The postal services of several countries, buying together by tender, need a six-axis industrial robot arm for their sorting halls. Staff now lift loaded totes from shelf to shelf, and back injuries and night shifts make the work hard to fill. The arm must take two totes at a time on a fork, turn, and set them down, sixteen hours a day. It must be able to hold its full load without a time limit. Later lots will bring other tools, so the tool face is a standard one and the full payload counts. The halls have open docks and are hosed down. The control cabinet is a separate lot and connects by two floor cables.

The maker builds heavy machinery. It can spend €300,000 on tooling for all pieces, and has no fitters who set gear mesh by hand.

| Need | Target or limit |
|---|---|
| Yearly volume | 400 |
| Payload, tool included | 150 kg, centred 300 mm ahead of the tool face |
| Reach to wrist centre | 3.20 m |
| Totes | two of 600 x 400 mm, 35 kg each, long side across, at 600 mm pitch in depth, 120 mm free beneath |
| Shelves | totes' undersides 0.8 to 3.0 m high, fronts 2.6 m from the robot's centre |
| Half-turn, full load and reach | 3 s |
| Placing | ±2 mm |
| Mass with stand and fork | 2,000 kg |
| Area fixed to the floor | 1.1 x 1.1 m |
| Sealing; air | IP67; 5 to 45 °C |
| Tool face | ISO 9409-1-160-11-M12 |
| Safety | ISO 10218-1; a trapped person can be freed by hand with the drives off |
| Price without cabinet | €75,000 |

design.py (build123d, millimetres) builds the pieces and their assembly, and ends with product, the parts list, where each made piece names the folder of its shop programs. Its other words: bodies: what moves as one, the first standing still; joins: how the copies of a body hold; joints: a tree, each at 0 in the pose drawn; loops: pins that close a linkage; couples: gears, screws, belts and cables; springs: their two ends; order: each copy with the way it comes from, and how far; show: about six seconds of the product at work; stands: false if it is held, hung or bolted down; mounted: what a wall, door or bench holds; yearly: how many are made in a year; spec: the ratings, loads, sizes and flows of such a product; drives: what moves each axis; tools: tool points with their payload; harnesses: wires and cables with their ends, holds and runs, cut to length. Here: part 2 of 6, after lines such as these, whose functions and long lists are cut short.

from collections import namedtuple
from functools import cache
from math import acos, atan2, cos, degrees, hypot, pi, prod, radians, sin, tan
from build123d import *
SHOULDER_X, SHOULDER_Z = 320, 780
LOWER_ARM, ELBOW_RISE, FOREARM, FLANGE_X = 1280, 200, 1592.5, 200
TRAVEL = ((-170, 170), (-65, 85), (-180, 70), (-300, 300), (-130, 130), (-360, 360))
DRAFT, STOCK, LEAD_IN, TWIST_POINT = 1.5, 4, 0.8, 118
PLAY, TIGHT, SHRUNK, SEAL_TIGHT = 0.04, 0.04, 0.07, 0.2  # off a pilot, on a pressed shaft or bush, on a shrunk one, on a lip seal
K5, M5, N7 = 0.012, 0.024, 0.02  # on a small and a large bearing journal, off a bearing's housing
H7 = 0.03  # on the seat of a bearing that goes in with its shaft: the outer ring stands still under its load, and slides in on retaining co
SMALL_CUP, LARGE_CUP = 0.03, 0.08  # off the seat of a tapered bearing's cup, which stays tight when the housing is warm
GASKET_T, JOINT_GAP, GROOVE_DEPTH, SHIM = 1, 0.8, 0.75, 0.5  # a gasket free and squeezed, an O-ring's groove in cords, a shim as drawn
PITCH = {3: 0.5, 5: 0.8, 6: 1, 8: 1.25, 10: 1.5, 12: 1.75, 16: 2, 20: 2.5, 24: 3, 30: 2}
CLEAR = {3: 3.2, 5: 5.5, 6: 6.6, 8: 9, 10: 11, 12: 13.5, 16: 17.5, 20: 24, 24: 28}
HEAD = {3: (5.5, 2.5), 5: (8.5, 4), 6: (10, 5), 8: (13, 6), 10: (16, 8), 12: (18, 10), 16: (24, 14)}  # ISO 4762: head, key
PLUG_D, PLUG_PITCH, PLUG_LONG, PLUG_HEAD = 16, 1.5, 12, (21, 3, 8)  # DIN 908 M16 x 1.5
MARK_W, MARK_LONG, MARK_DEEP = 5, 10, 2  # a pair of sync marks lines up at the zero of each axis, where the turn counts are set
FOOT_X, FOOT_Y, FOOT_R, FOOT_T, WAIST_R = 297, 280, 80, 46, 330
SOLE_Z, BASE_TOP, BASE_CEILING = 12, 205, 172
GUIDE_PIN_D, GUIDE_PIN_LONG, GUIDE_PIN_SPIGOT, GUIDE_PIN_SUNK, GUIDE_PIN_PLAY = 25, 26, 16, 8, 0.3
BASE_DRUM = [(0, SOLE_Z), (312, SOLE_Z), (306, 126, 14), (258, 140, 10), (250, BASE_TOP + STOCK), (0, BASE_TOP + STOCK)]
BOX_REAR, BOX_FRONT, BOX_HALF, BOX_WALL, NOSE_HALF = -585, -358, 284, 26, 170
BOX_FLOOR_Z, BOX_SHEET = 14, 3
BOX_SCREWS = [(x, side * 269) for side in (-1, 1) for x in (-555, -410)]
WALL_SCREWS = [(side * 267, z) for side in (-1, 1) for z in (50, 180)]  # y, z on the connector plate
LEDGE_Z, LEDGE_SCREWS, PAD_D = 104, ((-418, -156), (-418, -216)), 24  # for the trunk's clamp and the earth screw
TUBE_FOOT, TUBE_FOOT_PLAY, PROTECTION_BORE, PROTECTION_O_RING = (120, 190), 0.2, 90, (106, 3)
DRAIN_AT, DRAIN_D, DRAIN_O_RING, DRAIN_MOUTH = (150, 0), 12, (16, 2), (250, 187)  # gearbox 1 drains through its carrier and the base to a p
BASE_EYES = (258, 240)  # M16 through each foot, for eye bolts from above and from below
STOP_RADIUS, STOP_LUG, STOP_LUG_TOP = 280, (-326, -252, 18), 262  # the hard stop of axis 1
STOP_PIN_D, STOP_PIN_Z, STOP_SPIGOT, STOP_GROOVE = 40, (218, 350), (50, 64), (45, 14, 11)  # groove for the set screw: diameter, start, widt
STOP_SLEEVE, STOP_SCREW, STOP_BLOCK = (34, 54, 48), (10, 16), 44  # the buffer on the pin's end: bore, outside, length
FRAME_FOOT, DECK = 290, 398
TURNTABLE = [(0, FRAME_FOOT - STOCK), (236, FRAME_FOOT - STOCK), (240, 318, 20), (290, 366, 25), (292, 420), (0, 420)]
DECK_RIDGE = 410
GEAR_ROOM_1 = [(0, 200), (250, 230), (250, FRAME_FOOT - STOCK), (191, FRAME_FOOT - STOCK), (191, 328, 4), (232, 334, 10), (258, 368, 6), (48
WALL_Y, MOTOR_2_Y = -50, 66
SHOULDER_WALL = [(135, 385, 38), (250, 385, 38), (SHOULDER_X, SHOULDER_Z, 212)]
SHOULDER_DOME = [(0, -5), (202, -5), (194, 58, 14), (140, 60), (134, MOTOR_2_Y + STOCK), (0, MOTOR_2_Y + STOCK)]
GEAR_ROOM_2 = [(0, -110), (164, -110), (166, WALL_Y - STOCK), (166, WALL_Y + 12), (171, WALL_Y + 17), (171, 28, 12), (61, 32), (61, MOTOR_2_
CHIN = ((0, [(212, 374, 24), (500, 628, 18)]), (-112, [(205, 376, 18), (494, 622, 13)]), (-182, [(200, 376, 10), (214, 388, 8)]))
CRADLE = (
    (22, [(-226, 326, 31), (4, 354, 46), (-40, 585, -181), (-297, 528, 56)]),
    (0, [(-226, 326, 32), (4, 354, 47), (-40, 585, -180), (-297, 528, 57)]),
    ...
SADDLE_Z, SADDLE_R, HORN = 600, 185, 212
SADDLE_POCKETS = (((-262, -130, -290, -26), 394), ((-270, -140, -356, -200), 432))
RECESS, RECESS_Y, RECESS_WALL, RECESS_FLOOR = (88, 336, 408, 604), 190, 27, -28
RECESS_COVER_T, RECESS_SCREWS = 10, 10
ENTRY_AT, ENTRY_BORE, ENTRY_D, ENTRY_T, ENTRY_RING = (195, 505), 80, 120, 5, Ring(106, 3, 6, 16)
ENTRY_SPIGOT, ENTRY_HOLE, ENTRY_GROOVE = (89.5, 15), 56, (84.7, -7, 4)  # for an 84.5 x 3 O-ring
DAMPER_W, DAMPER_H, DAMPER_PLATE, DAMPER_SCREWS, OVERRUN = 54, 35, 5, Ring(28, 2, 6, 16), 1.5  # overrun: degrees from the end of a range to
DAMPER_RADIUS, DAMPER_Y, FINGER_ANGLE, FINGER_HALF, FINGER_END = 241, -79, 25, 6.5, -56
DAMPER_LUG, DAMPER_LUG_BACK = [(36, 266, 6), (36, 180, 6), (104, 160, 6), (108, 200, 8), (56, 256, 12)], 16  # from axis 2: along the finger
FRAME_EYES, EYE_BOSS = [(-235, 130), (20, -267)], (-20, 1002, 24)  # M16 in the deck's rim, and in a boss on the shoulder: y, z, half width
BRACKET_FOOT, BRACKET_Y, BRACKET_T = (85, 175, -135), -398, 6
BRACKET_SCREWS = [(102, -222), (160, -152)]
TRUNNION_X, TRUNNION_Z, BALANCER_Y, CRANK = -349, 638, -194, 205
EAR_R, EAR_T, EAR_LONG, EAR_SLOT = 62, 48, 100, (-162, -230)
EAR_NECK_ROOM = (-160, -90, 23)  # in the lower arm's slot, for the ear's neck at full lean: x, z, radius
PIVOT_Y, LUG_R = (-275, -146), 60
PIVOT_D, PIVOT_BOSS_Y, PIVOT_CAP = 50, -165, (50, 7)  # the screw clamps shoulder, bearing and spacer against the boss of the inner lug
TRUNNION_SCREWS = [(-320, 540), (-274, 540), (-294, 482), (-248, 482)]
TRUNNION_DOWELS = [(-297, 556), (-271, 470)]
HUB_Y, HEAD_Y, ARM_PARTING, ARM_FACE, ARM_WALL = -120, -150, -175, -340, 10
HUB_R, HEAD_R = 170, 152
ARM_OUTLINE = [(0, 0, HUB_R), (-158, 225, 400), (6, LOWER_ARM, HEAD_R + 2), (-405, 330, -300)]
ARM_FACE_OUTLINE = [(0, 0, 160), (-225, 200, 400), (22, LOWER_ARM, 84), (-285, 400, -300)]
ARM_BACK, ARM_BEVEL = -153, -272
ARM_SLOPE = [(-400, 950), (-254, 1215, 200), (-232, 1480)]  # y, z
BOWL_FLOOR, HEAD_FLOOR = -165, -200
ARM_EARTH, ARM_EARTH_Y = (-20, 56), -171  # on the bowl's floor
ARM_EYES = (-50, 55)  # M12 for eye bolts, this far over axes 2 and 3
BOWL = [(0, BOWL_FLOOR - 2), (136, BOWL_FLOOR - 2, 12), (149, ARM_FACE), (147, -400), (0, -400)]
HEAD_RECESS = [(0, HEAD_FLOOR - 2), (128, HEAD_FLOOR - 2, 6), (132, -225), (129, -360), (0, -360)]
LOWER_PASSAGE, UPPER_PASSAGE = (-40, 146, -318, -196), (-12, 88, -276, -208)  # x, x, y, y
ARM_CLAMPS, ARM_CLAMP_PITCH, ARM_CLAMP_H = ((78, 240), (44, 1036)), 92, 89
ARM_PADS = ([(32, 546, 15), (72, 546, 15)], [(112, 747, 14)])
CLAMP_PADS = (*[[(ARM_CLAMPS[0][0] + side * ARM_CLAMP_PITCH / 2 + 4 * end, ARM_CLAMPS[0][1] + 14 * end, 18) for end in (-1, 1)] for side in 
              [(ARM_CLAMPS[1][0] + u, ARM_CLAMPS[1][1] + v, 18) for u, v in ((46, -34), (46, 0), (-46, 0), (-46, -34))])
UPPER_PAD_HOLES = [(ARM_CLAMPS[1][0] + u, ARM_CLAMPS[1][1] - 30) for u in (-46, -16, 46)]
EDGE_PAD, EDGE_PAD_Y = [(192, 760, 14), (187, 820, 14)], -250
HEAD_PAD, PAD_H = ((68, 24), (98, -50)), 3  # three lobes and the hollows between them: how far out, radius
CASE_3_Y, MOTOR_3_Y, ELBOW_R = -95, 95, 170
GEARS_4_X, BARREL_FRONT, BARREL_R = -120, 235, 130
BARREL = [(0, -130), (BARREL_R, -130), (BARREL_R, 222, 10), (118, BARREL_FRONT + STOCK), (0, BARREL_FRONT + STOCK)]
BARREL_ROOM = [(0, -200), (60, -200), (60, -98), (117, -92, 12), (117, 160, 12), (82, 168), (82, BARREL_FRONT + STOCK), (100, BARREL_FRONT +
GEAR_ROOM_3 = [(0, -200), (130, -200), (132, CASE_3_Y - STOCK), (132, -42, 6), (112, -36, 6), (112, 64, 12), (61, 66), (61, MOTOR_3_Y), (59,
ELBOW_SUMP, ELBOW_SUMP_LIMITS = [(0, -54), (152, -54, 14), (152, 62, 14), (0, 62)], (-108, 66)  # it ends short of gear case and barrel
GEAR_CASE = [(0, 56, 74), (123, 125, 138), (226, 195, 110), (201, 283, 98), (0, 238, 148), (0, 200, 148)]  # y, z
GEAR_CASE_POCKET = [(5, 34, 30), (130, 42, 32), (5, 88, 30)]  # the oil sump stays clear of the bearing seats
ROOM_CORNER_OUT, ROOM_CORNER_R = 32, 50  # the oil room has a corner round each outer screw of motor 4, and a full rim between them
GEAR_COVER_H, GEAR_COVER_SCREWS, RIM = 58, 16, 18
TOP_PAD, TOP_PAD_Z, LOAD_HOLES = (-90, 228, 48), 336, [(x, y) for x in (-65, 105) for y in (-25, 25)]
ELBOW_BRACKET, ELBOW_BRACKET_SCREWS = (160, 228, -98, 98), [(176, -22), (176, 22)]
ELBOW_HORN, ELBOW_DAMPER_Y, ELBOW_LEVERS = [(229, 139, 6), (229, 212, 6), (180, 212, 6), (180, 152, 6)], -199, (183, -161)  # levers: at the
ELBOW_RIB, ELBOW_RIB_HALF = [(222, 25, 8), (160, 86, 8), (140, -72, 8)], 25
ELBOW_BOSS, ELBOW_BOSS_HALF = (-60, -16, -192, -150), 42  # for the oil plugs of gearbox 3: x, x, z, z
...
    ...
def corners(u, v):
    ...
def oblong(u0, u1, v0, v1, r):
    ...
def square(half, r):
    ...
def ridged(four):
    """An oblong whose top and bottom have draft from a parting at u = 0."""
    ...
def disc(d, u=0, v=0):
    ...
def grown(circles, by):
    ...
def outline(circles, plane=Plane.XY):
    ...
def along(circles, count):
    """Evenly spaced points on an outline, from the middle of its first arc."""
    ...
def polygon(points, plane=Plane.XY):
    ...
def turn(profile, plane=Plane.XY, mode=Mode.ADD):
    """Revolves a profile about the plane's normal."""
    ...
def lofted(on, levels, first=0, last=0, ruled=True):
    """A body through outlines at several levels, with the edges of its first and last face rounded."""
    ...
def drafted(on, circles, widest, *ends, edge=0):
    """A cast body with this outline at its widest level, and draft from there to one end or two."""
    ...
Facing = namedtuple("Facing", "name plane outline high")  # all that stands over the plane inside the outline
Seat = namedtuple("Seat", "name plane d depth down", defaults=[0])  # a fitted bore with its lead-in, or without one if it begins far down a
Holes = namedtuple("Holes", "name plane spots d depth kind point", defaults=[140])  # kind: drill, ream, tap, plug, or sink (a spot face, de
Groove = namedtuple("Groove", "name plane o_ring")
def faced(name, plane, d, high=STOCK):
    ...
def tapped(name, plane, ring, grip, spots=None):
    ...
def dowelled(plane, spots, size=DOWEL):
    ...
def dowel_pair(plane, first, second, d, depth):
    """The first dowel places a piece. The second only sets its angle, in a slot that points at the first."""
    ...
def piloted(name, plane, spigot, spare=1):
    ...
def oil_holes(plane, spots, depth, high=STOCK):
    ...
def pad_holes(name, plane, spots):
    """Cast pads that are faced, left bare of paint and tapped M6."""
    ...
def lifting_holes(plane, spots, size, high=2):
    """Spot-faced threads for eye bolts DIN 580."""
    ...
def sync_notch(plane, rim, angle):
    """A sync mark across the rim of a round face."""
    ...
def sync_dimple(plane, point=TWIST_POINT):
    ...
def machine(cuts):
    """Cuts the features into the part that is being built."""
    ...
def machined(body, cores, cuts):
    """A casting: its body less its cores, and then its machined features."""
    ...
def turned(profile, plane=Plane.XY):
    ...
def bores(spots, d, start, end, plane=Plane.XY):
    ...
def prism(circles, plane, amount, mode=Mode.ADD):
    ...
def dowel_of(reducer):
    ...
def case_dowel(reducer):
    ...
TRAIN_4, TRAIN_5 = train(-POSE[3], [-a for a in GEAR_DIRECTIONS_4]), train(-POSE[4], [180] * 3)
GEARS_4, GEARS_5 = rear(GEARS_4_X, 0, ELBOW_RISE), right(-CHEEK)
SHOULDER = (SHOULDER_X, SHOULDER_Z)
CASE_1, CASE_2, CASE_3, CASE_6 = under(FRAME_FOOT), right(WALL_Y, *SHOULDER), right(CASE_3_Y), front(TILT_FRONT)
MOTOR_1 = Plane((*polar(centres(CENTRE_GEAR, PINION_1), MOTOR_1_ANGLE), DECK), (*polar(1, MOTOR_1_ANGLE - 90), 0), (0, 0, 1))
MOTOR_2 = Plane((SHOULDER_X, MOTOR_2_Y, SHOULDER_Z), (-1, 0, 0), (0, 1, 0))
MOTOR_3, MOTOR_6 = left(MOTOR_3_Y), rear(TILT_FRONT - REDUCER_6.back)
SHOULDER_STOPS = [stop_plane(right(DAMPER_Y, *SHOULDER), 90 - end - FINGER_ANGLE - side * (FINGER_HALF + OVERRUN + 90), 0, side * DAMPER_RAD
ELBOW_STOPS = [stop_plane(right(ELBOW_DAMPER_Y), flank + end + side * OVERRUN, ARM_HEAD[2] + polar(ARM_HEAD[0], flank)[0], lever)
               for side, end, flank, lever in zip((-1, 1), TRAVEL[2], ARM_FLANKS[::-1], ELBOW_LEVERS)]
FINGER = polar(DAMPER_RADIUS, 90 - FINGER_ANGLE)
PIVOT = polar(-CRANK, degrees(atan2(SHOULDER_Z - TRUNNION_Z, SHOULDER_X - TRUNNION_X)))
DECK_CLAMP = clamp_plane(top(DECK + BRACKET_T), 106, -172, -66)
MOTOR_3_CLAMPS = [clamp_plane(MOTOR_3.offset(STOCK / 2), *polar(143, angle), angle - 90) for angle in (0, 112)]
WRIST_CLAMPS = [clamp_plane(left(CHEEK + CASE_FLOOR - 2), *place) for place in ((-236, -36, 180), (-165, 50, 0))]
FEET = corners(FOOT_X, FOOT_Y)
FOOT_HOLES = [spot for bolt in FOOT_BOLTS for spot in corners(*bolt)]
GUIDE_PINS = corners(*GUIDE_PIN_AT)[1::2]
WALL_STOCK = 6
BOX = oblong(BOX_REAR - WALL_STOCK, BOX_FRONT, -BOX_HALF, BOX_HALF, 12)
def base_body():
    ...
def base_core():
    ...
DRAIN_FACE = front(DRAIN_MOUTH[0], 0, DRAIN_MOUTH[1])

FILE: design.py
BASE_CUTS = [
    *[faced("foot", under(0, *foot), 2 * FOOT_R, WALL_STOCK) for foot in FEET],
    Facing("connector box, underside", under(BOX_FLOOR_Z), oblong(BOX_REAR - 12, BOX_FRONT - BOX_WALL + 2, -BOX_HALF - 14, BOX_HALF + 14, 12), BOX_FLOOR_Z - SOLE_Z),
    Facing("rebate for the plate's bend", under(BOX_FLOOR_Z + BOX_SHEET), oblong(BOX_REAR - 22, BOX_REAR + BOX_SHEET, -BOX_HALF - 14, BOX_HALF + 14, 12), BOX_SHEET),
    *[Facing("wall end", rear(BOX_REAR), flipped(oblong(y - 30, y + 30, -20, BASE_TOP + 30, 24)), WALL_STOCK) for y, _ in WALL_SCREWS[::2]],
    Holes("connector plate, leg", rear(BOX_REAR), flipped(WALL_SCREWS), 6, 15, "tap"),
    *pad_holes("clamp and earth screw", top(LEDGE_Z), LEDGE_SCREWS),
    Holes("carrier screw faces", under(BASE_CEILING), spots_of(REDUCER_1.out_ring), 28, 2, "sink"),
    faced("gearbox face", top(BASE_TOP), 503),
    Facing("connector box, top", top(BASE_TOP), grown(BOX, 2), STOCK),
    piloted("carrier", top(BASE_TOP), REDUCER_1.spigot),
    Seat("protection tube", top(BASE_TOP - REDUCER_1.spigot[1] - 1), TUBE_FOOT[0], BASE_TOP - REDUCER_1.spigot[1] - 1 - TUBE_FOOT[1]),
    Holes("lid", top(BASE_TOP), BOX_SCREWS, 6, 15, "tap"),
    Holes("connector plate", under(BOX_FLOOR_Z), BOX_SCREWS, 6, 15, "tap"),
    Holes("carrier screws", top(BASE_TOP), spots_of(REDUCER_1.out_ring), CLEAR[16], BASE_TOP - BASE_CEILING + 1, "drill"),
    dowelled(top(BASE_TOP), dowel_of(REDUCER_1)),
    sync_notch(top(BASE_TOP), BASE_DRUM[-2][0], -90),
    Holes("drain", top(BASE_TOP), [DRAIN_AT], DRAIN_D, BASE_TOP - DRAIN_MOUTH[1] + 2, "drill"),
    Holes("drain way", DRAIN_FACE, [(0, 0)], DRAIN_D + 1, DRAIN_MOUTH[0] - DRAIN_AT[0] + 2, "drill"),
    *oil_holes(DRAIN_FACE, [(0, 0)], 15),
    Holes("bolt faces", top(FOOT_T), FOOT_HOLES, WASHER_24[1] + 2, 2, "sink"),
    Holes("bolt holes", top(-1), FOOT_HOLES, CLEAR[24], FOOT_T + 1, "sink"),
    lifting_holes(top(FOOT_T), corners(*BASE_EYES), 16)[0],
    Holes("eye bolts", under(0), corners(*BASE_EYES), 16, FOOT_T + 3 * PITCH[16], "tap"),
    Holes("guide pins", top(FOOT_T + 2), GUIDE_PINS, GUIDE_PIN_D, FOOT_T + 4, "ream"),
]


def make_base():
    return machined(base_body(), [base_core()], BASE_CUTS)


# ---------------------------------------------------------------- frame

RECESS_RIM = oblong(*RECESS, 42)
RECESS_LID = grown(RECESS_RIM, -6)
RECESS_SPOTS = along(grown(RECESS_RIM, -16), RECESS_SCREWS)
HORNS = (right(BALANCER_Y - HORN), left(BALANCER_Y + HORN))
ENTRY = right(WALL_Y, *ENTRY_AT)
OUTLETS = [(196, 136), (250, 136)]  # cables of motors 1 and 2
SHOULDER_PLUG_FACE, SHOULDER_PLUGS, DECK_PLUGS = left(56, *SHOULDER), [(0, -153), (108, 108)], [(30, -170), (40, -92)]
OUTLET_FACE, OUTLET_D = top(RECESS[3] - 7), 40
STOP_SOCKET, STOP_SCREW_FACE = under(STOP_PIN_Z[1], STOP_RADIUS), front(STOP_RADIUS + STOP_BLOCK, 0, STOP_PIN_Z[1] + STOP_SPIGOT[1] - STOP_GROOVE[1] - STOP_GROOVE[2] / 2)


def damper_lug(stop, side):
    """It stands out of the shoulder's wall beside the reducer's flange."""
    spots = [(stop.from_local_coords((u - DAMPER_H, side * (v - DAMPER_RADIUS), 0)), r) for u, v, r in DAMPER_LUG[::side]]
    end, clear = DAMPER_Y - DAMPER_W / 2, SHOULDER_WALL[-1][2] + 2
    with BuildPart() as part:
        add(drafted(right, [(p.X, p.Z, r) for p, r in spots], 0, end, DAMPER_LUG_BACK))
        turn([(0, WALL_Y - STOCK), (clear, WALL_Y - STOCK), (clear + 2, end - 1), (0, end - 1)], left(0, *SHOULDER), SUB)
    return part.part


@cache
def frame_body():
    reach = 2 * TURNTABLE[-2][0]
    with BuildPart() as part:
        turn(TURNTABLE)
        roof = [(-reach, DECK_RIDGE - reach * SLOPE), (0, DECK_RIDGE), (reach, DECK_RIDGE - reach * SLOPE), (0, 2 * DECK)]
        extrude(polygon(roof, front(0)), reach, both=True, mode=SUB)
        add([lofted(right, CRADLE[:2]), lofted(right, CRADLE[1:], ruled=False)])
        add(lofted(right, [(0, SHOULDER_WALL), (WALL_Y - STOCK, grown(SHOULDER_WALL, -1.5))]))
        turn(SHOULDER_DOME, left(0, *SHOULDER))
        add(lofted(right, [(40, grown(CHIN[0][1], -4)), *CHIN]))
        add(drafted(right, oblong(*RECESS[:2], DECK - 2, RECESS[3], RECESS_RIM[0][2]), 0, WALL_Y + 2, RECESS_Y + STOCK))
        add([damper_lug(stop, side) for stop, side in zip(SHOULDER_STOPS, (-1, 1))])
        y, z, half = EYE_BOSS
        add(drafted(right, oblong(SHOULDER_X - half, SHOULDER_X + half, z - 30, z + STOCK, 8), 0, y - half, y + half))
        add(drafted(right, oblong(STOP_RADIUS - 60, STOP_RADIUS + STOP_BLOCK, STOP_PIN_Z[1] - STOCK, 450, 10), 0, -STOP_BLOCK - 10, STOP_BLOCK + 10, edge=6))
    return part.part


@cache
def frame_cores():
    with BuildPart() as recess:
        add(drafted(right, grown(RECESS_RIM, -RECESS_WALL), RECESS_Y, RECESS_FLOOR, RECESS_Y + 70, edge=6))
        add(drafted(right, disc(ENTRY_BORE, *ENTRY_AT), RECESS_FLOOR + 5, WALL_Y - 60))
    with BuildPart() as gear_room:
        turn(GEAR_ROOM_1)
        bores([(0, 0)], 2 * STOP_BLOCK, -STOP_SPIGOT[1], 30, STOP_SOCKET)
    r, floor = STOP_SPIGOT[0] / 2 - STOCK, -STOP_SPIGOT[1] - 2
    return gear_room.part, turned(GEAR_ROOM_2, left(0, *SHOULDER)), recess.part, turned([(0, floor), (r, floor), (r, 70), (0, 73)], STOP_SOCKET)


@cache
def saddle():
    with BuildPart() as part:
        turn([(0, -480), (SADDLE_R, -480), (SADDLE_R, 0), (0, 0)], front(0, BALANCER_Y, SADDLE_Z))
        for pocket, floor in SADDLE_POCKETS:
            add(drafted(top, oblong(*pocket, 30), SADDLE_Z - 40, floor, edge=10))
    return part.part


def case_cuts(name, plane, reducer, high=STOCK):
    return [
        faced(f"{name} face", plane, reducer.flange + 4, high),
        piloted(name, plane, reducer.pilot, 2),
        tapped(f"{name} screws", plane, reducer.case_ring, reducer.thick - reducer.sink),
        dowelled(plane, case_dowel(reducer)),
    ]


def body_bore(name, plane, reducer):
    pilot = case_cuts(name, plane, reducer)[1]
    return Seat(f"{name} body", plane.offset(-pilot.depth), pilot.d - BODY_STEP, reducer.back + BODY_SPARE - pilot.depth, pilot.depth)


def motor_cuts(name, plane):
    return [piloted(name, plane, LARGE.spigot, 4), tapped(f"{name} screws", plane, LARGE.ring, LARGE.flange)]


def damper_seat(stop):
    return Plane(stop.location * rear(0).location)


def damper_facing(stop):
    """The seat is cut by the side of an end mill."""
    half = DAMPER_W / 2 + 2
    return Facing("damper seat", stop.offset(-half), oblong(-22, 0, -half - 18, half + 18, 10), 2 * half)


def damper_holes(stop):
    return tapped("damper screws", damper_seat(stop), DAMPER_SCREWS, DAMPER_PLATE)


FRAME_CUTS = [
    faced("gearbox 1 face", CASE_1, 2 * TURNTABLE[2][0]),
    *case_cuts("gearbox 1", CASE_1, REDUCER_1)[1:],
    body_bore("gearbox 1", CASE_1, REDUCER_1),
    Seat("centre gear bearing", under(GEAR_ROOM_1[-3][1]), CENTRE_BEARING[1] + H7, DECK - CENTRE_BEARING_AT - GEAR_ROOM_1[-3][1]),
    Seat("bearing relief", under(DECK - CENTRE_BEARING_AT), CENTRE_BEARING[1] - 10, 1.5),
    faced("stop pin face", STOP_SOCKET, STOP_SPIGOT[0] + 6, 24),
    Seat("stop pin", STOP_SOCKET, *STOP_SPIGOT, STOP_PIN_Z[1] - FRAME_FOOT),
    *lifting_holes(top(DECK + 2), FRAME_EYES, 16, DECK_RIDGE - DECK),
    Facing("eye bolt boss", left(EYE_BOSS[0] - EYE_BOSS[2] - 1, SHOULDER_X, EYE_BOSS[1]), flipped(oblong(-36, 36, 0, 22, 10)), 2 * EYE_BOSS[2] + 1),
    faced("seal face", top(DECK, -9), 144, 31),
    faced("motor 1 face", MOTOR_1, LARGE.corners + 20, 31),
    Seat("seal", top(DECK), HUB_SEAL[1], HUB_SEAL[2]),
    Seat("protection tube", top(DECK - HUB_SEAL[2]), HUB_SEAL[0] + 4, 10),
    *motor_cuts("motor 1", MOTOR_1),
    Seat("pinion way", MOTOR_1.offset(-10), 70, 22),
    Facing("cable bracket", top(DECK), oblong(BRACKET_FOOT[0] - 4, BRACKET_FOOT[1] + 4, -310, BRACKET_FOOT[2] + 4, 12), 12),
    Holes("cable bracket", top(DECK), BRACKET_SCREWS, 8, 18, "tap"),
    Holes("clamp screw relief", DECK_CLAMP.offset(-BRACKET_T), [(0, 0)], 6.8, 3, "drill"),
    Holes("grommet faces", OUTLET_FACE, OUTLETS, OUTLET_D + 10, 5, "sink"),
    *[Seat("grommet", moved(OUTLET_FACE, *spot), OUTLET_D, RECESS_WALL) for spot in OUTLETS],
    faced("gearbox 2 face", CASE_2, 2 * SHOULDER_WALL[-1][2] + 2),
    *case_cuts("gearbox 2", CASE_2, REDUCER_2)[1:],
    *map(damper_facing, SHOULDER_STOPS),
    faced("cable entry", ENTRY, ENTRY_D + 4),
    Seat("cable entry", ENTRY, ENTRY_SPIGOT[0], ENTRY_SPIGOT[1] + 1),
    tapped("cable entry", ENTRY, ENTRY_RING, ENTRY_T),
    faced("motor 2 face", MOTOR_2, 2 * SHOULDER_DOME[3][0]),
    *motor_cuts("motor 2", MOTOR_2),
    *oil_holes(SHOULDER_PLUG_FACE, SHOULDER_PLUGS, 34),
    *oil_holes(top(DECK), DECK_PLUGS, 35, DECK_RIDGE - DECK),
    Facing("recess rim", left(RECESS_Y), flipped(oblong(RECESS[0] - 12, RECESS[1] + 12, *RECESS[2:], 12)), STOCK),
    Holes("recess cover", left(RECESS_Y), flipped(RECESS_SPOTS), 6, 12, "tap"),
    Facing("right horn", HORNS[0], oblong(-360, -110, 380, 590, 20), STOCK),
    Holes("right trunnion bracket", HORNS[0], TRUNNION_SCREWS, 16, 28, "tap"),
    dowelled(HORNS[0], TRUNNION_DOWELS, BRACKET_DOWEL),
    Facing("left horn", HORNS[1], flipped(oblong(-380, -190, 440, 600, 30)), STOCK),
    Holes("left trunnion bracket", HORNS[1], flipped(TRUNNION_SCREWS), 16, 28, "tap"),
    dowelled(HORNS[1], flipped(TRUNNION_DOWELS), BRACKET_DOWEL),
]
FRAME_HOLES = [
    *map(damper_holes, SHOULDER_STOPS),
    Holes("stop pin screw", STOP_SCREW_FACE, [(0, 0)], STOP_SCREW[0], STOP_BLOCK - STOP_SPIGOT[0] / 2 + 2 * PITCH[STOP_SCREW[0]], "tap"),
    lifting_holes(top(EYE_BOSS[1]), [(SHOULDER_X, EYE_BOSS[0])], 16)[1],
]


def make_frame():
    return machined(frame_body(), [saddle(), *frame_cores()], FRAME_CUTS + FRAME_HOLES)


# ---------------------------------------------------------------- lower arm


def between(a, b, share):
    """The level and outline at that share of the way from a to b."""
    return a[0] + share * (b[0] - a[0]), [tuple(u + share * (v - u) for u, v in zip(c, d)) for c, d in zip(a[1], b[1])]


def arm_shank(wall):
    """The arm's bevelled beam, or the room in it."""
    widest = grown(ARM_OUTLINE, -wall)
    back, parting = (ARM_BACK - wall, grown(widest, -14 + wall * 0.6)), (ARM_PARTING - wall * 0.3, widest)
    crease, face = (ARM_BEVEL + wall * 0.5, grown(widest, -2.5)), (ARM_FACE + wall, grown(ARM_FACE_OUTLINE, -wall * 0.4))
    before, after = between(crease, parting, 0.2), between(crease, face, 0.2)
    slope = [(y + wall * 1.1, *rest) for y, *rest in ARM_SLOPE]
    with BuildPart() as part:
        add(lofted(right, [back, parting, before]))
        add(lofted(right, [before, between(between(before, after, 0.5), crease, 0.5), after], ruled=False))
        add(lofted(right, [after, face]))
        extrude(polygon([*slope, (slope[0][0], slope[-1][1])], front(0)), 400, both=True, mode=SUB)
    return part.part


def finger(inner, half, r):
    """A sector about axis 2 with round corners, from this radius out past the dampers."""
    ends = ((inner + r, 1), (inner + r, -1), (DAMPER_RADIUS + DAMPER_W / 2, -1), (DAMPER_RADIUS + DAMPER_W / 2, 1))
    return [(*polar(far, 90 - FINGER_ANGLE + side * (half - degrees(r / far))), r) for far, side in ends]


@cache
def lower_arm_body():
    with BuildPart() as part:
        add(arm_shank(0))
        add(drafted(right, disc(2 * HUB_R - 8), ARM_PARTING, HUB_Y + STOCK))
        add(drafted(right, disc(2 * HEAD_R - 44, 0, LOWER_ARM), ARM_PARTING, HEAD_Y + STOCK))
        lugs = [(*PIVOT, LUG_R + 2), (PIVOT[0] / 5, PIVOT[1] / 5, 120)]
        add(lofted(right, [(HUB_Y + STOCK, grown(lugs, -1.5)), (ARM_PARTING, lugs), (PIVOT_Y[0], grown(lugs, -2.5))], last=12))
        add(drafted(right, finger(DAMPER_RADIUS - DAMPER_W / 2 - 5, FINGER_HALF, 5), HUB_Y - 10, FINGER_END + STOCK))
        foot = finger(HUB_R - 10, FINGER_HALF + 3, 14)
        add(lofted(right, [(ARM_BACK - 5, grown(foot, 20)), (HUB_Y - 3, foot)]))
        add([drafted(right, pad, ARM_FACE + 8, ARM_FACE - 5, edge=3) for pad in ARM_PADS])
        add([drafted(right, pad, ARM_FACE + 8, ARM_FACE - PAD_H, edge=2) for pad in CLAMP_PADS])
        add(drafted(right, EDGE_PAD, ARM_PARTING, EDGE_PAD_Y))
    return part.part


@cache
def lower_arm_cores():
    with BuildPart() as bowl:
        turn(BOWL, left(0))
        prism(disc(PAD_D, *ARM_EARTH), right(BOWL_FLOOR), BOWL_FLOOR - ARM_EARTH_Y + 2, SUB)
        add(drafted(right, [(*PIVOT, EAR_R + 18)], HUB_Y, PIVOT_Y[0], edge=10), mode=SUB)
    with BuildPart() as room:
        add(arm_shank(ARM_WALL))
        prism(oblong(-300, 300, 60, LOWER_ARM - 90, 10), right(0), 400, Mode.INTERSECT)
        bores([(0, 0)], 2 * HUB_R - 10, 0, 400, right(0))
        bores([(0, LOWER_ARM)], 2 * HEAD_R - 10, 0, 400, right(0))
        prism(oblong(*LOWER_PASSAGE, 12), top(10), 190)
        prism(oblong(*UPPER_PASSAGE, 25), top(LOWER_ARM - 170), 110)
        add(bowl.part)
        turn(HEAD_RECESS, left(0, 0, LOWER_ARM))
        lobes = [(*polar(far, 90 + 60 * k, (0, LOWER_ARM)), r) for k, (far, r) in enumerate(HEAD_PAD * 3)]
        prism(lobes, right(HEAD_FLOOR), 2 + PAD_H, SUB)
    with BuildPart() as slot:
        add(drafted(right, [(*PIVOT, 165)], ARM_PARTING, *EAR_SLOT))
        prism(grown(ARM_OUTLINE, -3), right(0), 400, SUB)
        prism([(*PIVOT, EAR_R + 5), EAR_NECK_ROOM], right(EAR_SLOT[0]), EAR_SLOT[0] - EAR_SLOT[1])
        prism(disc(PIVOT_D - 1, *PIVOT), right(EAR_SLOT[0]), EAR_SLOT[0] - PIVOT_BOSS_Y + 2, SUB)
    return room.part, slot.part


def carrier_cuts(name, plane, reducer, thick):
    ring = reducer.out_ring
    return [
        piloted(name, plane, reducer.spigot),
        Holes(f"{name} screws", plane, spots_of(ring), CLEAR[ring.size], thick + 3, "drill"),
        dowelled(plane, dowel_of(reducer)),
        Holes(f"{name} screw faces", reverse(plane.offset(-thick)), spots_of(ring), HEAD[ring.size][0] + 4, 2, "sink"),
    ]


ARM_CLAMP_FACE = right(ARM_FACE + 3)
ARM_CLAMP_SCREWS = [(x + side * ARM_CLAMP_PITCH / 2, z) for x, z in ARM_CLAMPS for side in (-1, 1)]
LOWER_ARM_CUTS = [
    faced("hub face", left(HUB_Y), 2 * HUB_R),
    faced("inner lug", left(HUB_Y, *PIVOT), 250),
    faced("finger", left(FINGER_END, *FINGER), 2 * DAMPER_W),
    *carrier_cuts("hub", left(HUB_Y), REDUCER_2, HUB_Y - BOWL_FLOOR),
    faced("head face", left(HEAD_Y, 0, LOWER_ARM), 2 * HEAD_R - 36),
    *carrier_cuts("head", left(HEAD_Y, 0, LOWER_ARM), REDUCER_3, HEAD_Y - HEAD_FLOOR),
    sync_notch(left(HUB_Y), HUB_R - 5, -90),
    sync_notch(left(HEAD_Y, 0, LOWER_ARM), HEAD_R - 23, -90),
    Holes("hub fixture hole", left(HUB_Y), [(0, 0)], CLEAR[8], HUB_Y - BOWL_FLOOR + 3, "drill"),
    Holes("head fixture hole", left(HEAD_Y, 0, LOWER_ARM), [(0, 0)], CLEAR[8], HEAD_Y - HEAD_FLOOR + 3 + PAD_H, "drill"),
    Holes("pivot screw", left(HUB_Y, *PIVOT), [(0, 0)], 16, HUB_Y - PIVOT_Y[1] + 4, "tap"),
    Seat("pivot shaft, outer lug", right(PIVOT_Y[0], *PIVOT), PIVOT_D, PIVOT_BOSS_Y - PIVOT_Y[0]),
    Seat("pivot shaft, inner lug", right(PIVOT_BOSS_Y, *PIVOT), EAR_BEARING[0], PIVOT_Y[1] + 1 - PIVOT_BOSS_Y, PIVOT_BOSS_Y - PIVOT_Y[0]),
    *pad_holes("earth screw", right(ARM_EARTH_Y), [ARM_EARTH]),
    *lifting_holes(right(BOWL_FLOOR), [(0, ARM_EYES[0])], 12),
    *lifting_holes(right(HEAD_FLOOR - PAD_H), [(0, LOWER_ARM + ARM_EYES[1])], 12),
    Holes("cable clamp faces", ARM_CLAMP_FACE, ARM_CLAMP_SCREWS, 24, 3 + PAD_H, "sink"),
    Holes("cable clamps", ARM_CLAMP_FACE, ARM_CLAMP_SCREWS, CLEAR[8], ARM_WALL, "drill"),
    Holes("dress pack pads", right(ARM_FACE - 5), [circle[:2] for pad in ARM_PADS for circle in pad], 8, ARM_WALL + 9, "tap"),
    Holes("upper dress pack pad", right(ARM_FACE - PAD_H), UPPER_PAD_HOLES, 8, ARM_WALL + PAD_H + 4, "tap"),
]


def make_lower_arm():
    return machined(lower_arm_body(), lower_arm_cores(), LOWER_ARM_CUTS)


# ---------------------------------------------------------------- arm housing, tube and extender

GEAR_CASE_RIM, OIL_SUMP = [flipped([(y, z - ELBOW_RISE, r) for y, z, r in circles]) for circles in (GEAR_CASE, GEAR_CASE_POCKET)]
ROOM_CORNERS = [(*polar(ROOM_CORNER_OUT, angle, TRAIN_4[3][0]), ROOM_CORNER_R) for angle in (-135, -45)]
GEAR_ROOM_4 = ROOM_CORNERS + [(*at, r) for (at, _), r in zip(TRAIN_4, (129, 117, 90))][::-1]
GEAR_COVER_SPOTS = along(grown(GEAR_CASE_RIM, -RIM / 2), GEAR_COVER_SCREWS)
ELBOW_PLUG_FACE, ELBOW_PLUGS = under(ELBOW_BOSS[2] + STOCK, sum(ELBOW_BOSS[:2]) / 2), [(0, -20), (0, 20)]
BARREL_FACE = front(BARREL_FRONT, 0, ELBOW_RISE)

@cache
def arm_housing_body():
    x0, x1, half = TOP_PAD
    with BuildPart() as part:
        turn(BARREL, front(0, 0, ELBOW_RISE))
        add(lofted(GEARS_4.offset, [(CASE_RIM + STOCK, GEAR_CASE_RIM), (-16, GEAR_CASE_RIM)], last=26))
        # The gear case's front falls away from the parting on both sides.
        ridge, reach = GEARS_4_X + 10, 400
        extrude(polygon([(ridge - reach * SLOPE, -reach), (ridge + 20, -reach), (ridge + 20, reach), (ridge - reach * SLOPE, reach), (ridge, 0)]), reach, both=True, mode=SUB)
        turn(BARREL, front(0, 0, ELBOW_RISE))
        add(drafted(right, disc(2 * ELBOW_R), 0, CASE_3_Y - STOCK, MOTOR_3_Y + STOCK))
        add(drafted(right, oblong(x0, x1, ELBOW_RISE + 60, TOP_PAD_Z + STOCK, 8), 0, -half, half, edge=4))
        add(drafted(right, ELBOW_HORN, -90, ELBOW_DAMPER_Y - DAMPER_W / 2 - 1))
        add(drafted(right, ELBOW_RIB, 0, -ELBOW_RIB_HALF, ELBOW_RIB_HALF, edge=4))
        add(drafted(right, oblong(*ELBOW_BOSS, 8), 0, -ELBOW_BOSS_HALF, ELBOW_BOSS_HALF, edge=4))
        add([drafted(right, oblong(*pad, 8), -90, face, edge=2) for pad, face in BARREL_PADS])
    return part.part


@cache
def arm_housing_cores():
    with BuildPart() as walls:  # what stays round gearbox 3, under the top pad and behind the horn
        turn([(0, -140), (ELBOW_R + 8, -140), (ELBOW_R + 8, -80), (ELBOW_R - 4, -54), (128, -18), (128, 50), (150, 75), (150, 140), (0, 140)], left(0))
        prism(oblong(-130, 200, -120, 120, 5), top(TOP_PAD_Z - 34), 40)
        prism(grown(ELBOW_HORN, 24), right(-92), 60)
    with BuildPart() as room:
        turn(BARREL_ROOM, front(0, 0, ELBOW_RISE))
        add(walls.part, mode=SUB)
        for circles, floor in ((GEAR_ROOM_4, CASE_FLOOR), (OIL_SUMP, CASE_FLOOR - 5)):
            add(lofted(GEARS_4.offset, [(floor, grown(circles, -1)), (CASE_RIM + STOCK, circles)], first=3))
        add(lofted(GEARS_4.offset, [(CASE_RIM + STOCK, grown(GEAR_CASE_RIM, 8)), (CASE_RIM + 50, grown(GEAR_CASE_RIM, 8))]))
    with BuildPart() as oil_room:
        turn(ELBOW_SUMP, left(0))
        prism(oblong(ELBOW_SUMP_LIMITS[0], 200, -200, ELBOW_SUMP_LIMITS[1], 30), right(100), 200, Mode.INTERSECT)
        turn(GEAR_ROOM_3, left(0))
    return room.part, oil_room.part


def cage_room(plane):
    return Seat("cage room", plane.offset(HUB_SHOULDER - HUB_BEARING[2]), *HUB_RELIEF, down=HUB_BEARING[2])


def gear_case_cuts(plane, shafts, rim, spots):
    """What the gear cases of axes 4 and 5 share."""
    floor, motor = plane.offset(CASE_FLOOR), shafts[3][0]
    return [
        Facing("gear case rim", plane.offset(CASE_RIM), grown(rim, 4), STOCK),
        Holes("gear cover", plane.offset(CASE_RIM), cover_spots(spots)[1], 6, 14, "tap"),
        Holes("cover dowels", plane.offset(CASE_RIM), cover_spots(spots)[0], COVER_DOWEL[0], 9, "ream"),
        Seat("hub bearing", floor, HUB_BEARING[1] - LARGE_CUP, CASE_FLOOR - HUB_SHOULDER + HUB_BEARING[2]),
        cage_room(plane),
        *[Seat("shaft bearing", moved(floor, *at), SHAFT_BEARING[1] - SMALL_CUP, CASE_FLOOR - SHAFT_END) for at, _ in shafts[1:3]],
        *[Seat("bearing relief", moved(plane, *at, SHAFT_END), *SHAFT_RELIEF) for at, _ in shafts[1:3]],
        Seat("motor pilot", moved(floor, *motor), MEDIUM.spigot[0], CASE_FLOOR + 8),
        Holes("motor screws", moved(floor, *motor), spots_of(MEDIUM.ring), MEDIUM.ring.size, CASE_FLOOR + 8, "tap"),
        faced("motor back face", reverse(moved(plane, *motor)), MEDIUM.corners + 4, 8),
    ]


ARM_HOUSING_CUTS = [
    *gear_case_cuts(GEARS_4, TRAIN_4, GEAR_CASE_RIM, GEAR_COVER_SPOTS),
    faced("barrel face", BARREL_FACE, 2 * BARREL_R),
    sync_notch(BARREL_FACE, BARREL[3][0], 180),
    Seat("tube seal", BARREL_FACE, TUBE_SEAL[1], TUBE_SEAL[2] + 2),
    Seat("tube bearing", BARREL_FACE.offset(-TUBE_SEAL[2] - 2), TUBE_BEARING[1] - LARGE_CUP, BARREL_FRONT - TUBE_SEAL[2] - 2 - TUBE_BEARING_X),
    *case_cuts("gearbox 3", CASE_3, REDUCER_3, 32),
    body_bore("gearbox 3", CASE_3, REDUCER_3),
    *map(damper_facing, ELBOW_STOPS),
    Facing("motor 3 face", MOTOR_3, square(LARGE.side / 2 + 5, 33), 14),
    *motor_cuts("motor 3", MOTOR_3),
    *[Facing("cable clamp", plane, disc(72, 0, 16), STOCK / 2) for plane in MOTOR_3_CLAMPS],
    *[Holes("cable clamp", plane, [(0, 0)], 6, 12, "tap") for plane in MOTOR_3_CLAMPS],
    Facing("top pad", top(TOP_PAD_Z), oblong(TOP_PAD[0] - 6, TOP_PAD[1] + 6, -TOP_PAD[2] - 6, TOP_PAD[2] + 6, 12), STOCK),
    Holes("arm load", top(TOP_PAD_Z), LOAD_HOLES, 12, 20, "tap"),
    Holes("cable bracket", top(TOP_PAD_Z), ELBOW_BRACKET_SCREWS, 8, 18, "tap"),
    Holes("dress pack pad", right(BARREL_PADS[1][1]), BARREL_PAD_HOLES, 8, 14, "tap"),
    *oil_holes(ELBOW_PLUG_FACE, ELBOW_PLUGS, 16),
    Holes("oil ways", ELBOW_PLUG_FACE, ELBOW_PLUGS, DRAIN_D, 46, "drill"),
]
ARM_HOUSING_HOLES = [damper_holes(stop) for stop in ELBOW_STOPS]


def make_arm_housing():
    return machined(arm_housing_body(), arm_housing_cores(), ARM_HOUSING_CUTS + ARM_HOUSING_HOLES)


TUBE_JOURNAL_END = TUBE_BEARING_X + TUBE_BEARING[2]
TUBE_SPINDLE = [  # turned in one chucking
    (SPINDLE_R - 1, TUBE_REAR), (SPINDLE_R, TUBE_REAR + 1), (SPINDLE_R, TUBE_BEARING_X - 30),
    ((TUBE_BEARING[0] + M5) / 2, TUBE_BEARING_X - 4), ((TUBE_BEARING[0] + M5) / 2, TUBE_JOURNAL_END),
    ((TUBE_TRACK[0] + SHRUNK) / 2 - LEAD_IN, TUBE_JOURNAL_END), ((TUBE_TRACK[0] + SHRUNK) / 2, TUBE_JOURNAL_END + LEAD_IN), ((TUBE_TRACK[0] + SHRUNK) / 2, TUBE_SHOULDER), (TUBE_R + 5, TUBE_SHOULDER),
]
TUBE_END, TUBE_FLANGE = rear(TUBE_REAR), front(TUBE_FRONT)
TUBE_SEATS = [piloted("hub", TUBE_END, HUB_PILOT, GROOVE_DEPTH * HUB_O_RING[1]), Seat("extender pilot", TUBE_FLANGE, ARM_PILOT[0], ARM_PILOT[1] + 1)]


def flange_holes(plane):
    """A flange of the upper arm that screws pass through."""
    dowel, screws = pinned(ARM_RING)
    return [
        Holes("flange screws", plane, screws, CLEAR[ARM_RING.size], ARM_FLANGE_T + 4, "drill"),
        dowelled(plane, dowel),
    ]


def hub_holes(plane):
    dowel, screws = pinned(HUB_RING)
    return [Holes("hub screws", plane, screws, HUB_RING.size, 21, "tap"), dowelled(plane, dowel)]


def drain(plane, wall):
    return Holes("drain", plane, [(0, 0)], ARM_DRAIN_D, wall + 1, "drill", TWIST_POINT)


def liner_seat(start, end, groove_at):
    bores([(0, 0)], LINER_SEAT, start, end, front(0))
    bores([(0, 0)], LINER_GROOVE[0], groove_at, groove_at + LINER_GROOVE[1], front(0))


TUBE_HOLES = [*hub_holes(TUBE_END), *flange_holes(TUBE_FLANGE), sync_dimple(right(-TUBE_R, TUBE_SHOULDER + MARK_LONG)),
              *[drain(under(-r, x), 10) for r, x in zip((TUBE_R, TUBE_NECK_R), TUBE_DRAINS)]]


def flange_back(x, neck):
    """What the lathe takes off behind a flange whose face is at x."""
    return [(neck + WASHER_LAND, x - ARM_FLANGE_T), (ARM_FLANGE_R + 9, x - ARM_FLANGE_T), (ARM_FLANGE_R + 9, x - ARM_FLANGE_T - 12), (neck + WASHER_LAND, x - ARM_FLANGE_T - 12)]


@cache
def tube_body():
    back = TUBE_FRONT - ARM_FLANGE_T
    with BuildPart() as part:
        turn([(0, TUBE_REAR - 7), (SPINDLE_R + 3, TUBE_REAR - 3), (SPINDLE_R + 3, TUBE_BEARING_X - 32), (TUBE_BEARING[0] / 2 + 3, TUBE_BEARING_X - 6),
              (TUBE_BEARING[0] / 2 + 3, TUBE_JOURNAL_END - 5), (TUBE_TRACK[0] / 2 + 3, TUBE_JOURNAL_END - 2), (TUBE_TRACK[0] / 2 + 3, TUBE_SHOULDER - 5), (TUBE_R, TUBE_SHOULDER - 3),
              (TUBE_R, TUBE_STEP, 20), (TUBE_NECK_R, TUBE_STEP + 16, 20), (TUBE_NECK_R, back - 5, 6), (ARM_FLANGE_R, back - 2), (ARM_FLANGE_R, TUBE_FRONT + 3), (0, TUBE_FRONT + 9)], front(0))
        add(drafted(right, NECK_BOSS, 8 - TUBE_NECK_R, -TUBE_NECK_R - PAD_H, edge=2))
    return part.part


@cache
def tube_core():
    with BuildPart() as part:
        turn(TUBE_ROOM, front(0))
        add(lofted(right, [(-40, WINDOW), (19 - TUBE_R, WINDOW), (-TUBE_R - 1, grown(WINDOW, WINDOW_BEVEL)), (-TUBE_R - 50, grown(WINDOW, WINDOW_BEVEL - 2))]))
    return part.part


def make_upper_arm_tube():
    with BuildPart() as part:
        add(tube_body())
        add(tube_core(), mode=SUB)
        turn([(0, TUBE_REAR), *TUBE_SPINDLE, (TUBE_R + 5, TUBE_REAR - 20), (0, TUBE_REAR - 20)], front(0), SUB)
        turn(flange_back(TUBE_FRONT, TUBE_NECK_R), front(0), SUB)
        machine([faced("flange", TUBE_FLANGE, 2 * ARM_FLANGE_R + 4, 10), *TUBE_SEATS, *TUBE_HOLES])
        liner_seat(TUBE_REAR, SPINDLE_NECK + 8, REAR_GROOVE)
    return part.part


EXTENDER_REAR, EXTENDER_FRONT = rear(TUBE_FRONT), front(WRIST_REAR)
EXTENDER_HOLES = [
    tapped("tube screws", EXTENDER_REAR, ARM_RING, ARM_GRIP, flipped(pinned(ARM_RING)[1])),
    dowelled(EXTENDER_REAR, flipped(pinned(ARM_RING)[0])),
    *flange_holes(EXTENDER_FRONT),
    *[drain(Plane(Rot(angle, 0, 0) * under(-ARM_FLANGE_R, EXTENDER_FLOOR - 0.5 - ARM_DRAIN_D / 2).location), ARM_FLANGE_R - EXTENDER_R + EXTENDER_WALL) for angle in EXTENDER_DRAINS],
]
EXTENDER_SEAT = Seat("grommet", EXTENDER_FRONT.offset(ARM_PILOT[1]), *GROMMET_SEAT)
SPIGOT_R = (ARM_PILOT[0] - PLAY) / 2
EXTENDER_SPIGOT = [(SPIGOT_R - LEAD_IN, ARM_PILOT[1]), (SPIGOT_R, ARM_PILOT[1] - LEAD_IN), (SPIGOT_R, 0), (ARM_FLANGE_R + 5, 0)]


@cache
def extender_body():
    over, back, collar = ARM_PILOT[1] + 3, WRIST_REAR - ARM_FLANGE_T, TUBE_FRONT + EXTENDER_COLLAR
    return turned([(0, TUBE_FRONT - over - 6), (SPIGOT_R + 3, TUBE_FRONT - over), (ARM_FLANGE_R, TUBE_FRONT - 3), (ARM_FLANGE_R, collar, 6), (EXTENDER_R, collar + 10, 14),
                   (EXTENDER_R, back - 5, 6), (ARM_FLANGE_R, back - 2), (ARM_FLANGE_R, WRIST_REAR + 3), (SPIGOT_R + 3, WRIST_REAR + over), (0, WRIST_REAR + over + STOCK)], front(0))


@cache
def extender_core():
    r, wide, neck, (boss, back) = EXTENDER_BORE / 2, EXTENDER_R - EXTENDER_WALL, LINER_CORE / 2, EXTENDER_BOSS
    return turned([(0, TUBE_FRONT - 78), (r, TUBE_FRONT - 70), (r, TUBE_FRONT + 10), (wide, TUBE_FRONT + 35), (wide, EXTENDER_FLOOR, 2), (boss + 4, EXTENDER_FLOOR, 4), (boss, back, 3),
                   (neck + 8, back), (neck, back + 8), (neck, WRIST_REAR + 70), (0, WRIST_REAR + 74)], front(0))


def make_arm_extender():
    with BuildPart() as part:
        add(extender_body())
        add(extender_core(), mode=SUB)
        for end in (EXTENDER_REAR, EXTENDER_FRONT):
            turn([(0, ARM_PILOT[1]), *EXTENDER_SPIGOT, (ARM_FLANGE_R + 5, 20), (0, 20)], end, SUB)
        turn(flange_back(WRIST_REAR, EXTENDER_R), front(0), SUB)
        machine([EXTENDER_SEAT, *EXTENDER_HOLES])
        liner_seat(EXTENDER_BOSS[1], WRIST_REAR, FRONT_GROOVE)
    return part.part


# ---------------------------------------------------------------- wrist

WRIST_FACE, LEFT_WALL = rear(WRIST_REAR - FOREARM), left(CHEEK)
RIGHT_COVER_SPOTS = along(grown(RIGHT_CHEEK, -RIM / 2), RIGHT_COVER_SCREWS)
LEFT_COVER_SPOTS = along(grown(LEFT_CHEEK, -RIM / 2), LEFT_COVER_SCREWS)
TOOL_SOCKET = under(-LEFT_CHEEK[0][2] + 2, -20, 134)
WRIST_WAY = 80  # the harness comes through it with its plugs


@cache
def wrist_body():
    x, deep = WRIST_FACE.origin.X, CHEEK + CASE_RIM
    with BuildPart() as part:
        add(lofted(right, [(LEFT_RIM + STOCK, LEFT_CHEEK), (CHEEK - 10, grown(LEFT_CHEEK, 5)), (0, grown(RIGHT_CHEEK, deep * SLOPE)), (-deep - STOCK, RIGHT_CHEEK)]))
        add(lofted(front, [(at, ridged(oblong(y0, y1, -half, half, r))) for at, y0, y1, half, r in WRIST_NECK], ruled=False))
        turn([(0, x - 7), (ARM_FLANGE_R + 1, x - 7), (ARM_FLANGE_R + 1, x + 32), (ARM_FLANGE_R - 6, x + 40), (0, x + 40)], front(0))
        roof = [(x - 6 + deep * SLOPE, -deep), (x - 6, 0), (x - 6 + deep * SLOPE, deep), (x - deep, 0)]
        extrude(polygon(roof), deep, both=True, mode=SUB)
    return part.part


@cache
def wrist_cores():
    x, floor = WRIST_FACE.origin.X, CHEEK + CASE_FLOOR
    with BuildPart() as gap:
        add(drafted(right, oblong(FORK_END - 20, 200, -200, 200, 10), 0, -CHEEK - 5, CHEEK + 5))
        extrude(outline(oblong(FORK_END, 300, -CHEEK, CHEEK, 40)), 300, both=True, mode=Mode.INTERSECT)
        for side in (right(0), left(0)):
            turn([(0, CHEEK_BOSS[1]), (CHEEK_BOSS[0] - 4, CHEEK_BOSS[1], 4), (CHEEK_BOSS[0], CHEEK + 1), (0, CHEEK + 1)], side, SUB)
        for end in TRAVEL[4]:
            turn(CHEEK_HOLLOW, right(-CHEEK, *polar(FLANGE_X - DISC_T / 2, end)))
    with BuildPart() as gears:
        add(drafted(right, grown(RIGHT_CHEEK, -RIM), -CHEEK - CASE_RIM - STOCK, -floor, -floor - 100, edge=3))
        prism(disc(CHEEK_SEAL[0] + 8), right(-CHEEK_BOSS[1]), 40)
    with BuildPart() as bay:
        add(drafted(right, grown(LEFT_CHEEK, -RIM), LEFT_RIM + STOCK, floor, LEFT_RIM + 50, edge=3))
        turn([(0, CASE_FLOOR - 1), (LEFT_HUB_R + 2, CASE_FLOOR - 1), (LEFT_HUB_R, LEFT_HUB_H, 2), (0, LEFT_HUB_H)], LEFT_WALL, SUB)
        prism(disc(CHEEK_SEAL[0] + 8), left(CHEEK_BOSS[1]), 40)
        prism(disc(HUB_BEARING[1] - 2 * STOCK), LEFT_WALL, 40)
        prism(MOTOR_BAY, right(floor + 5), floor + 5 + CHEEK - STOCK)
        add(drafted(right, WRIST_ROOM, 0, 8 - CHEEK, CHEEK - 2, edge=14))
        add(lofted(front, [(x + 24, oblong(-60, 70, -60, 60, 55)), (x + 70, oblong(-80, 104, -72, 72, 55)), (x + 150, oblong(-90, 116, -76, 76, 30))]))
    return gap.part, gears.part, bay.part


def hub_seal_seat(plane):
    return Seat("hub seal", plane.offset(HUB_SHOULDER - HUB_BEARING[2] - HUB_RELIEF[1]), CHEEK_SEAL[1], CHEEK_SEAL[2] + 1)


WRIST_CUTS = [
    *gear_case_cuts(GEARS_5, TRAIN_5, RIGHT_CHEEK, RIGHT_COVER_SPOTS),
    hub_seal_seat(GEARS_5),
    Facing("cable room rim", left(LEFT_RIM), grown(LEFT_CHEEK, 4), STOCK),
    Holes("wrist cover", left(LEFT_RIM), LEFT_COVER_SPOTS, 6, 14, "tap"),
    Seat("hub bearing", LEFT_WALL.offset(LEFT_HUB_H), HUB_BEARING[1] - LARGE_CUP, LEFT_HUB_H - HUB_SHOULDER + HUB_BEARING[2]),
    cage_room(LEFT_WALL),
    hub_seal_seat(LEFT_WALL),
    *[Facing("cable clamp", plane, disc(48, 0, 10), 2) for plane in WRIST_CLAMPS],
    *[Holes("cable clamp", plane, [(0, 0)], 6, 11, "tap") for plane in WRIST_CLAMPS],
    faced("flange", WRIST_FACE, 2 * ARM_FLANGE_R + 8, 6),
    piloted("extender", WRIST_FACE, ARM_PILOT),
    Seat("cable way", WRIST_FACE.offset(-ARM_PILOT[1] - 1), WRIST_WAY, 20),
    Groove("extender O-ring", WRIST_FACE, WRIST_O_RING),
    tapped("extender screws", WRIST_FACE, ARM_RING, ARM_GRIP, flipped(pinned(ARM_RING)[1])),
    dowelled(WRIST_FACE, flipped(pinned(ARM_RING)[0])),
    Holes("tool socket face", TOOL_SOCKET, [(0, 0)], 24, 4, "sink"),
    Holes("tool socket", TOOL_SOCKET, [(0, 0)], PLUG_D, 24, "plug"),
    sync_dimple(front(LEFT_CHEEK[0][2] + 4, CHEEK + 6), 140),
]


def make_wrist_housing():
    return machined(wrist_body(), wrist_cores(), WRIST_CUTS)


TILT_SIDES = (right(-CHEEK - HUB_END), Plane(left(CHEEK + HUB_END).location * Rot(0, 0, DRUM_TURN)))
SENSOR_PAD, SENSOR_SCREWS = under(1 - TILT_BODY[0][1], SENSOR_X), [(side * SENSOR_PITCH / 2, 0) for side in (-1, 1)]


@cache
def tilt_body():
    with BuildPart() as part:
        add(lofted(front, [(x, ridged(square(half, r))) for x, half, r in TILT_BODY]))
        add(drafted(right, disc(2 * TILT_BOSS_R + 4), 0, -CHEEK - HUB_END - STOCK, CHEEK + HUB_END + STOCK))
    return part.part


@cache
def tilt_core():
    r, back = REDUCER_6.pilot[0] / 2 - STOCK, TILT_FRONT - REDUCER_6.back - 3
    with BuildPart() as part:
        prism(square(*TILT_ROOM), front(TILT_REAR - 10), back - TILT_REAR + 12)
        turn([(0, back), (r, back), (r, TILT_FRONT + STOCK), (100, TILT_FRONT + STOCK), (100, TILT_FRONT + 40), (0, TILT_FRONT + 50)], front(0))
        turn([(0, STOCK), (100, STOCK), (100, 40), (0, 50)], rear(TILT_REAR))
    return part.part


TILT_CUTS = [
    *case_cuts("gearbox 6", CASE_6, REDUCER_6),
    body_bore("gearbox 6", CASE_6, REDUCER_6),
    faced("rear face", rear(TILT_REAR), 190),
    tapped("motor cover", rear(TILT_REAR), TILT_COVER_RING, COVER_FLANGE),
    *[cut for side in TILT_SIDES for cut in (
        faced("hub face", side, 2 * TILT_BOSS_R + 6),
        piloted("hub", side, HUB_PILOT),
        *hub_holes(side))],
    Seat("cable way", TILT_SIDES[1].offset(-HUB_PILOT[1] - 1), HUB_BORE, 25),
    sync_dimple(left(TILT_BODY[-1][1], TILT_FRONT - MARK_LONG), 140),
    Facing("sensor pad", SENSOR_PAD, [(*spot, 14) for spot in SENSOR_SCREWS], 7),
    Holes("sensor", SENSOR_PAD, SENSOR_SCREWS, 5, 13, "tap"),
]


def make_tilt_housing():
    return machined(tilt_body(), [tilt_core()], TILT_CUTS)


# ---------------------------------------------------------------- cast covers: z = 0 is the housing's rim


def cover_body(rim, high, edge, spots):
    """A domed cover with a scallop for each screw."""
    border = outline(rim).wire()
    with BuildPart() as part:
        add(lofted(top, [(-2, rim), (high, grown(rim, -2 * SLOPE * high))], last=edge))
        scallops = []
        for u, v in spots:
            out = border.closest_points((u, v, 0))[0] * 2 - Vector(u, v)
            slot = [(u, v, 7), (out.X, out.Y, 11)]
            scallops.append(lofted(top, [(COVER_FLANGE, slot), (high + 1, grown(slot, 2 * SLOPE * high))]))
        add(scallops, mode=SUB)
    return part.part


def screw_bosses(spots):
    return [(*spot, 13) for spot in spots]


def cover_core(inside, deep, bosses=()):
    with BuildPart() as part:
        add(lofted(top, [(-2, inside), (deep, grown(inside, -2 * SLOPE * (deep + 2)))], last=min(deep / 2, 12)))
        for u, v, r in bosses:
            turn([(0, -4), (r, -4), (r + 2 * SLOPE * (deep + 5), deep + 1), (0, deep + 1)], top(0, u, v), SUB)
        add(drafted(top, grown(inside, 2), -2, -26))
    return part.part


def cover_cuts(rim, screws, gap=JOINT_GAP):
    return [Facing("joint face", under(gap), flipped(grown(rim, 4)), 2 + gap), Holes("screws", under(gap), flipped(screws), CLEAR[6], COVER_FLANGE + 1, "drill")]


def gear_cover_cuts(rim, spots, shafts):
    """It carries the cups of preloaded bearings, so it lies metal to metal, on anaerobic flange sealant. The dowel nearer to them places it."""
    (dowels, screws), deep = cover_spots(spots), SHIM + SHAFT_BEARING[2]
    return [
        *cover_cuts(rim, screws, 0),
        *dowel_pair(under(0), *flipped(dowels), COVER_DOWEL[0], COVER_FLANGE + 1),
        *[Seat("shaft bearing", under(0, *at), SHAFT_BEARING[1] - SMALL_CUP, deep) for at, _ in shafts[1:3]],
        *[Seat("bearing relief", under(deep, *at), *SHAFT_RELIEF) for at, _ in shafts[1:3]],
    ]
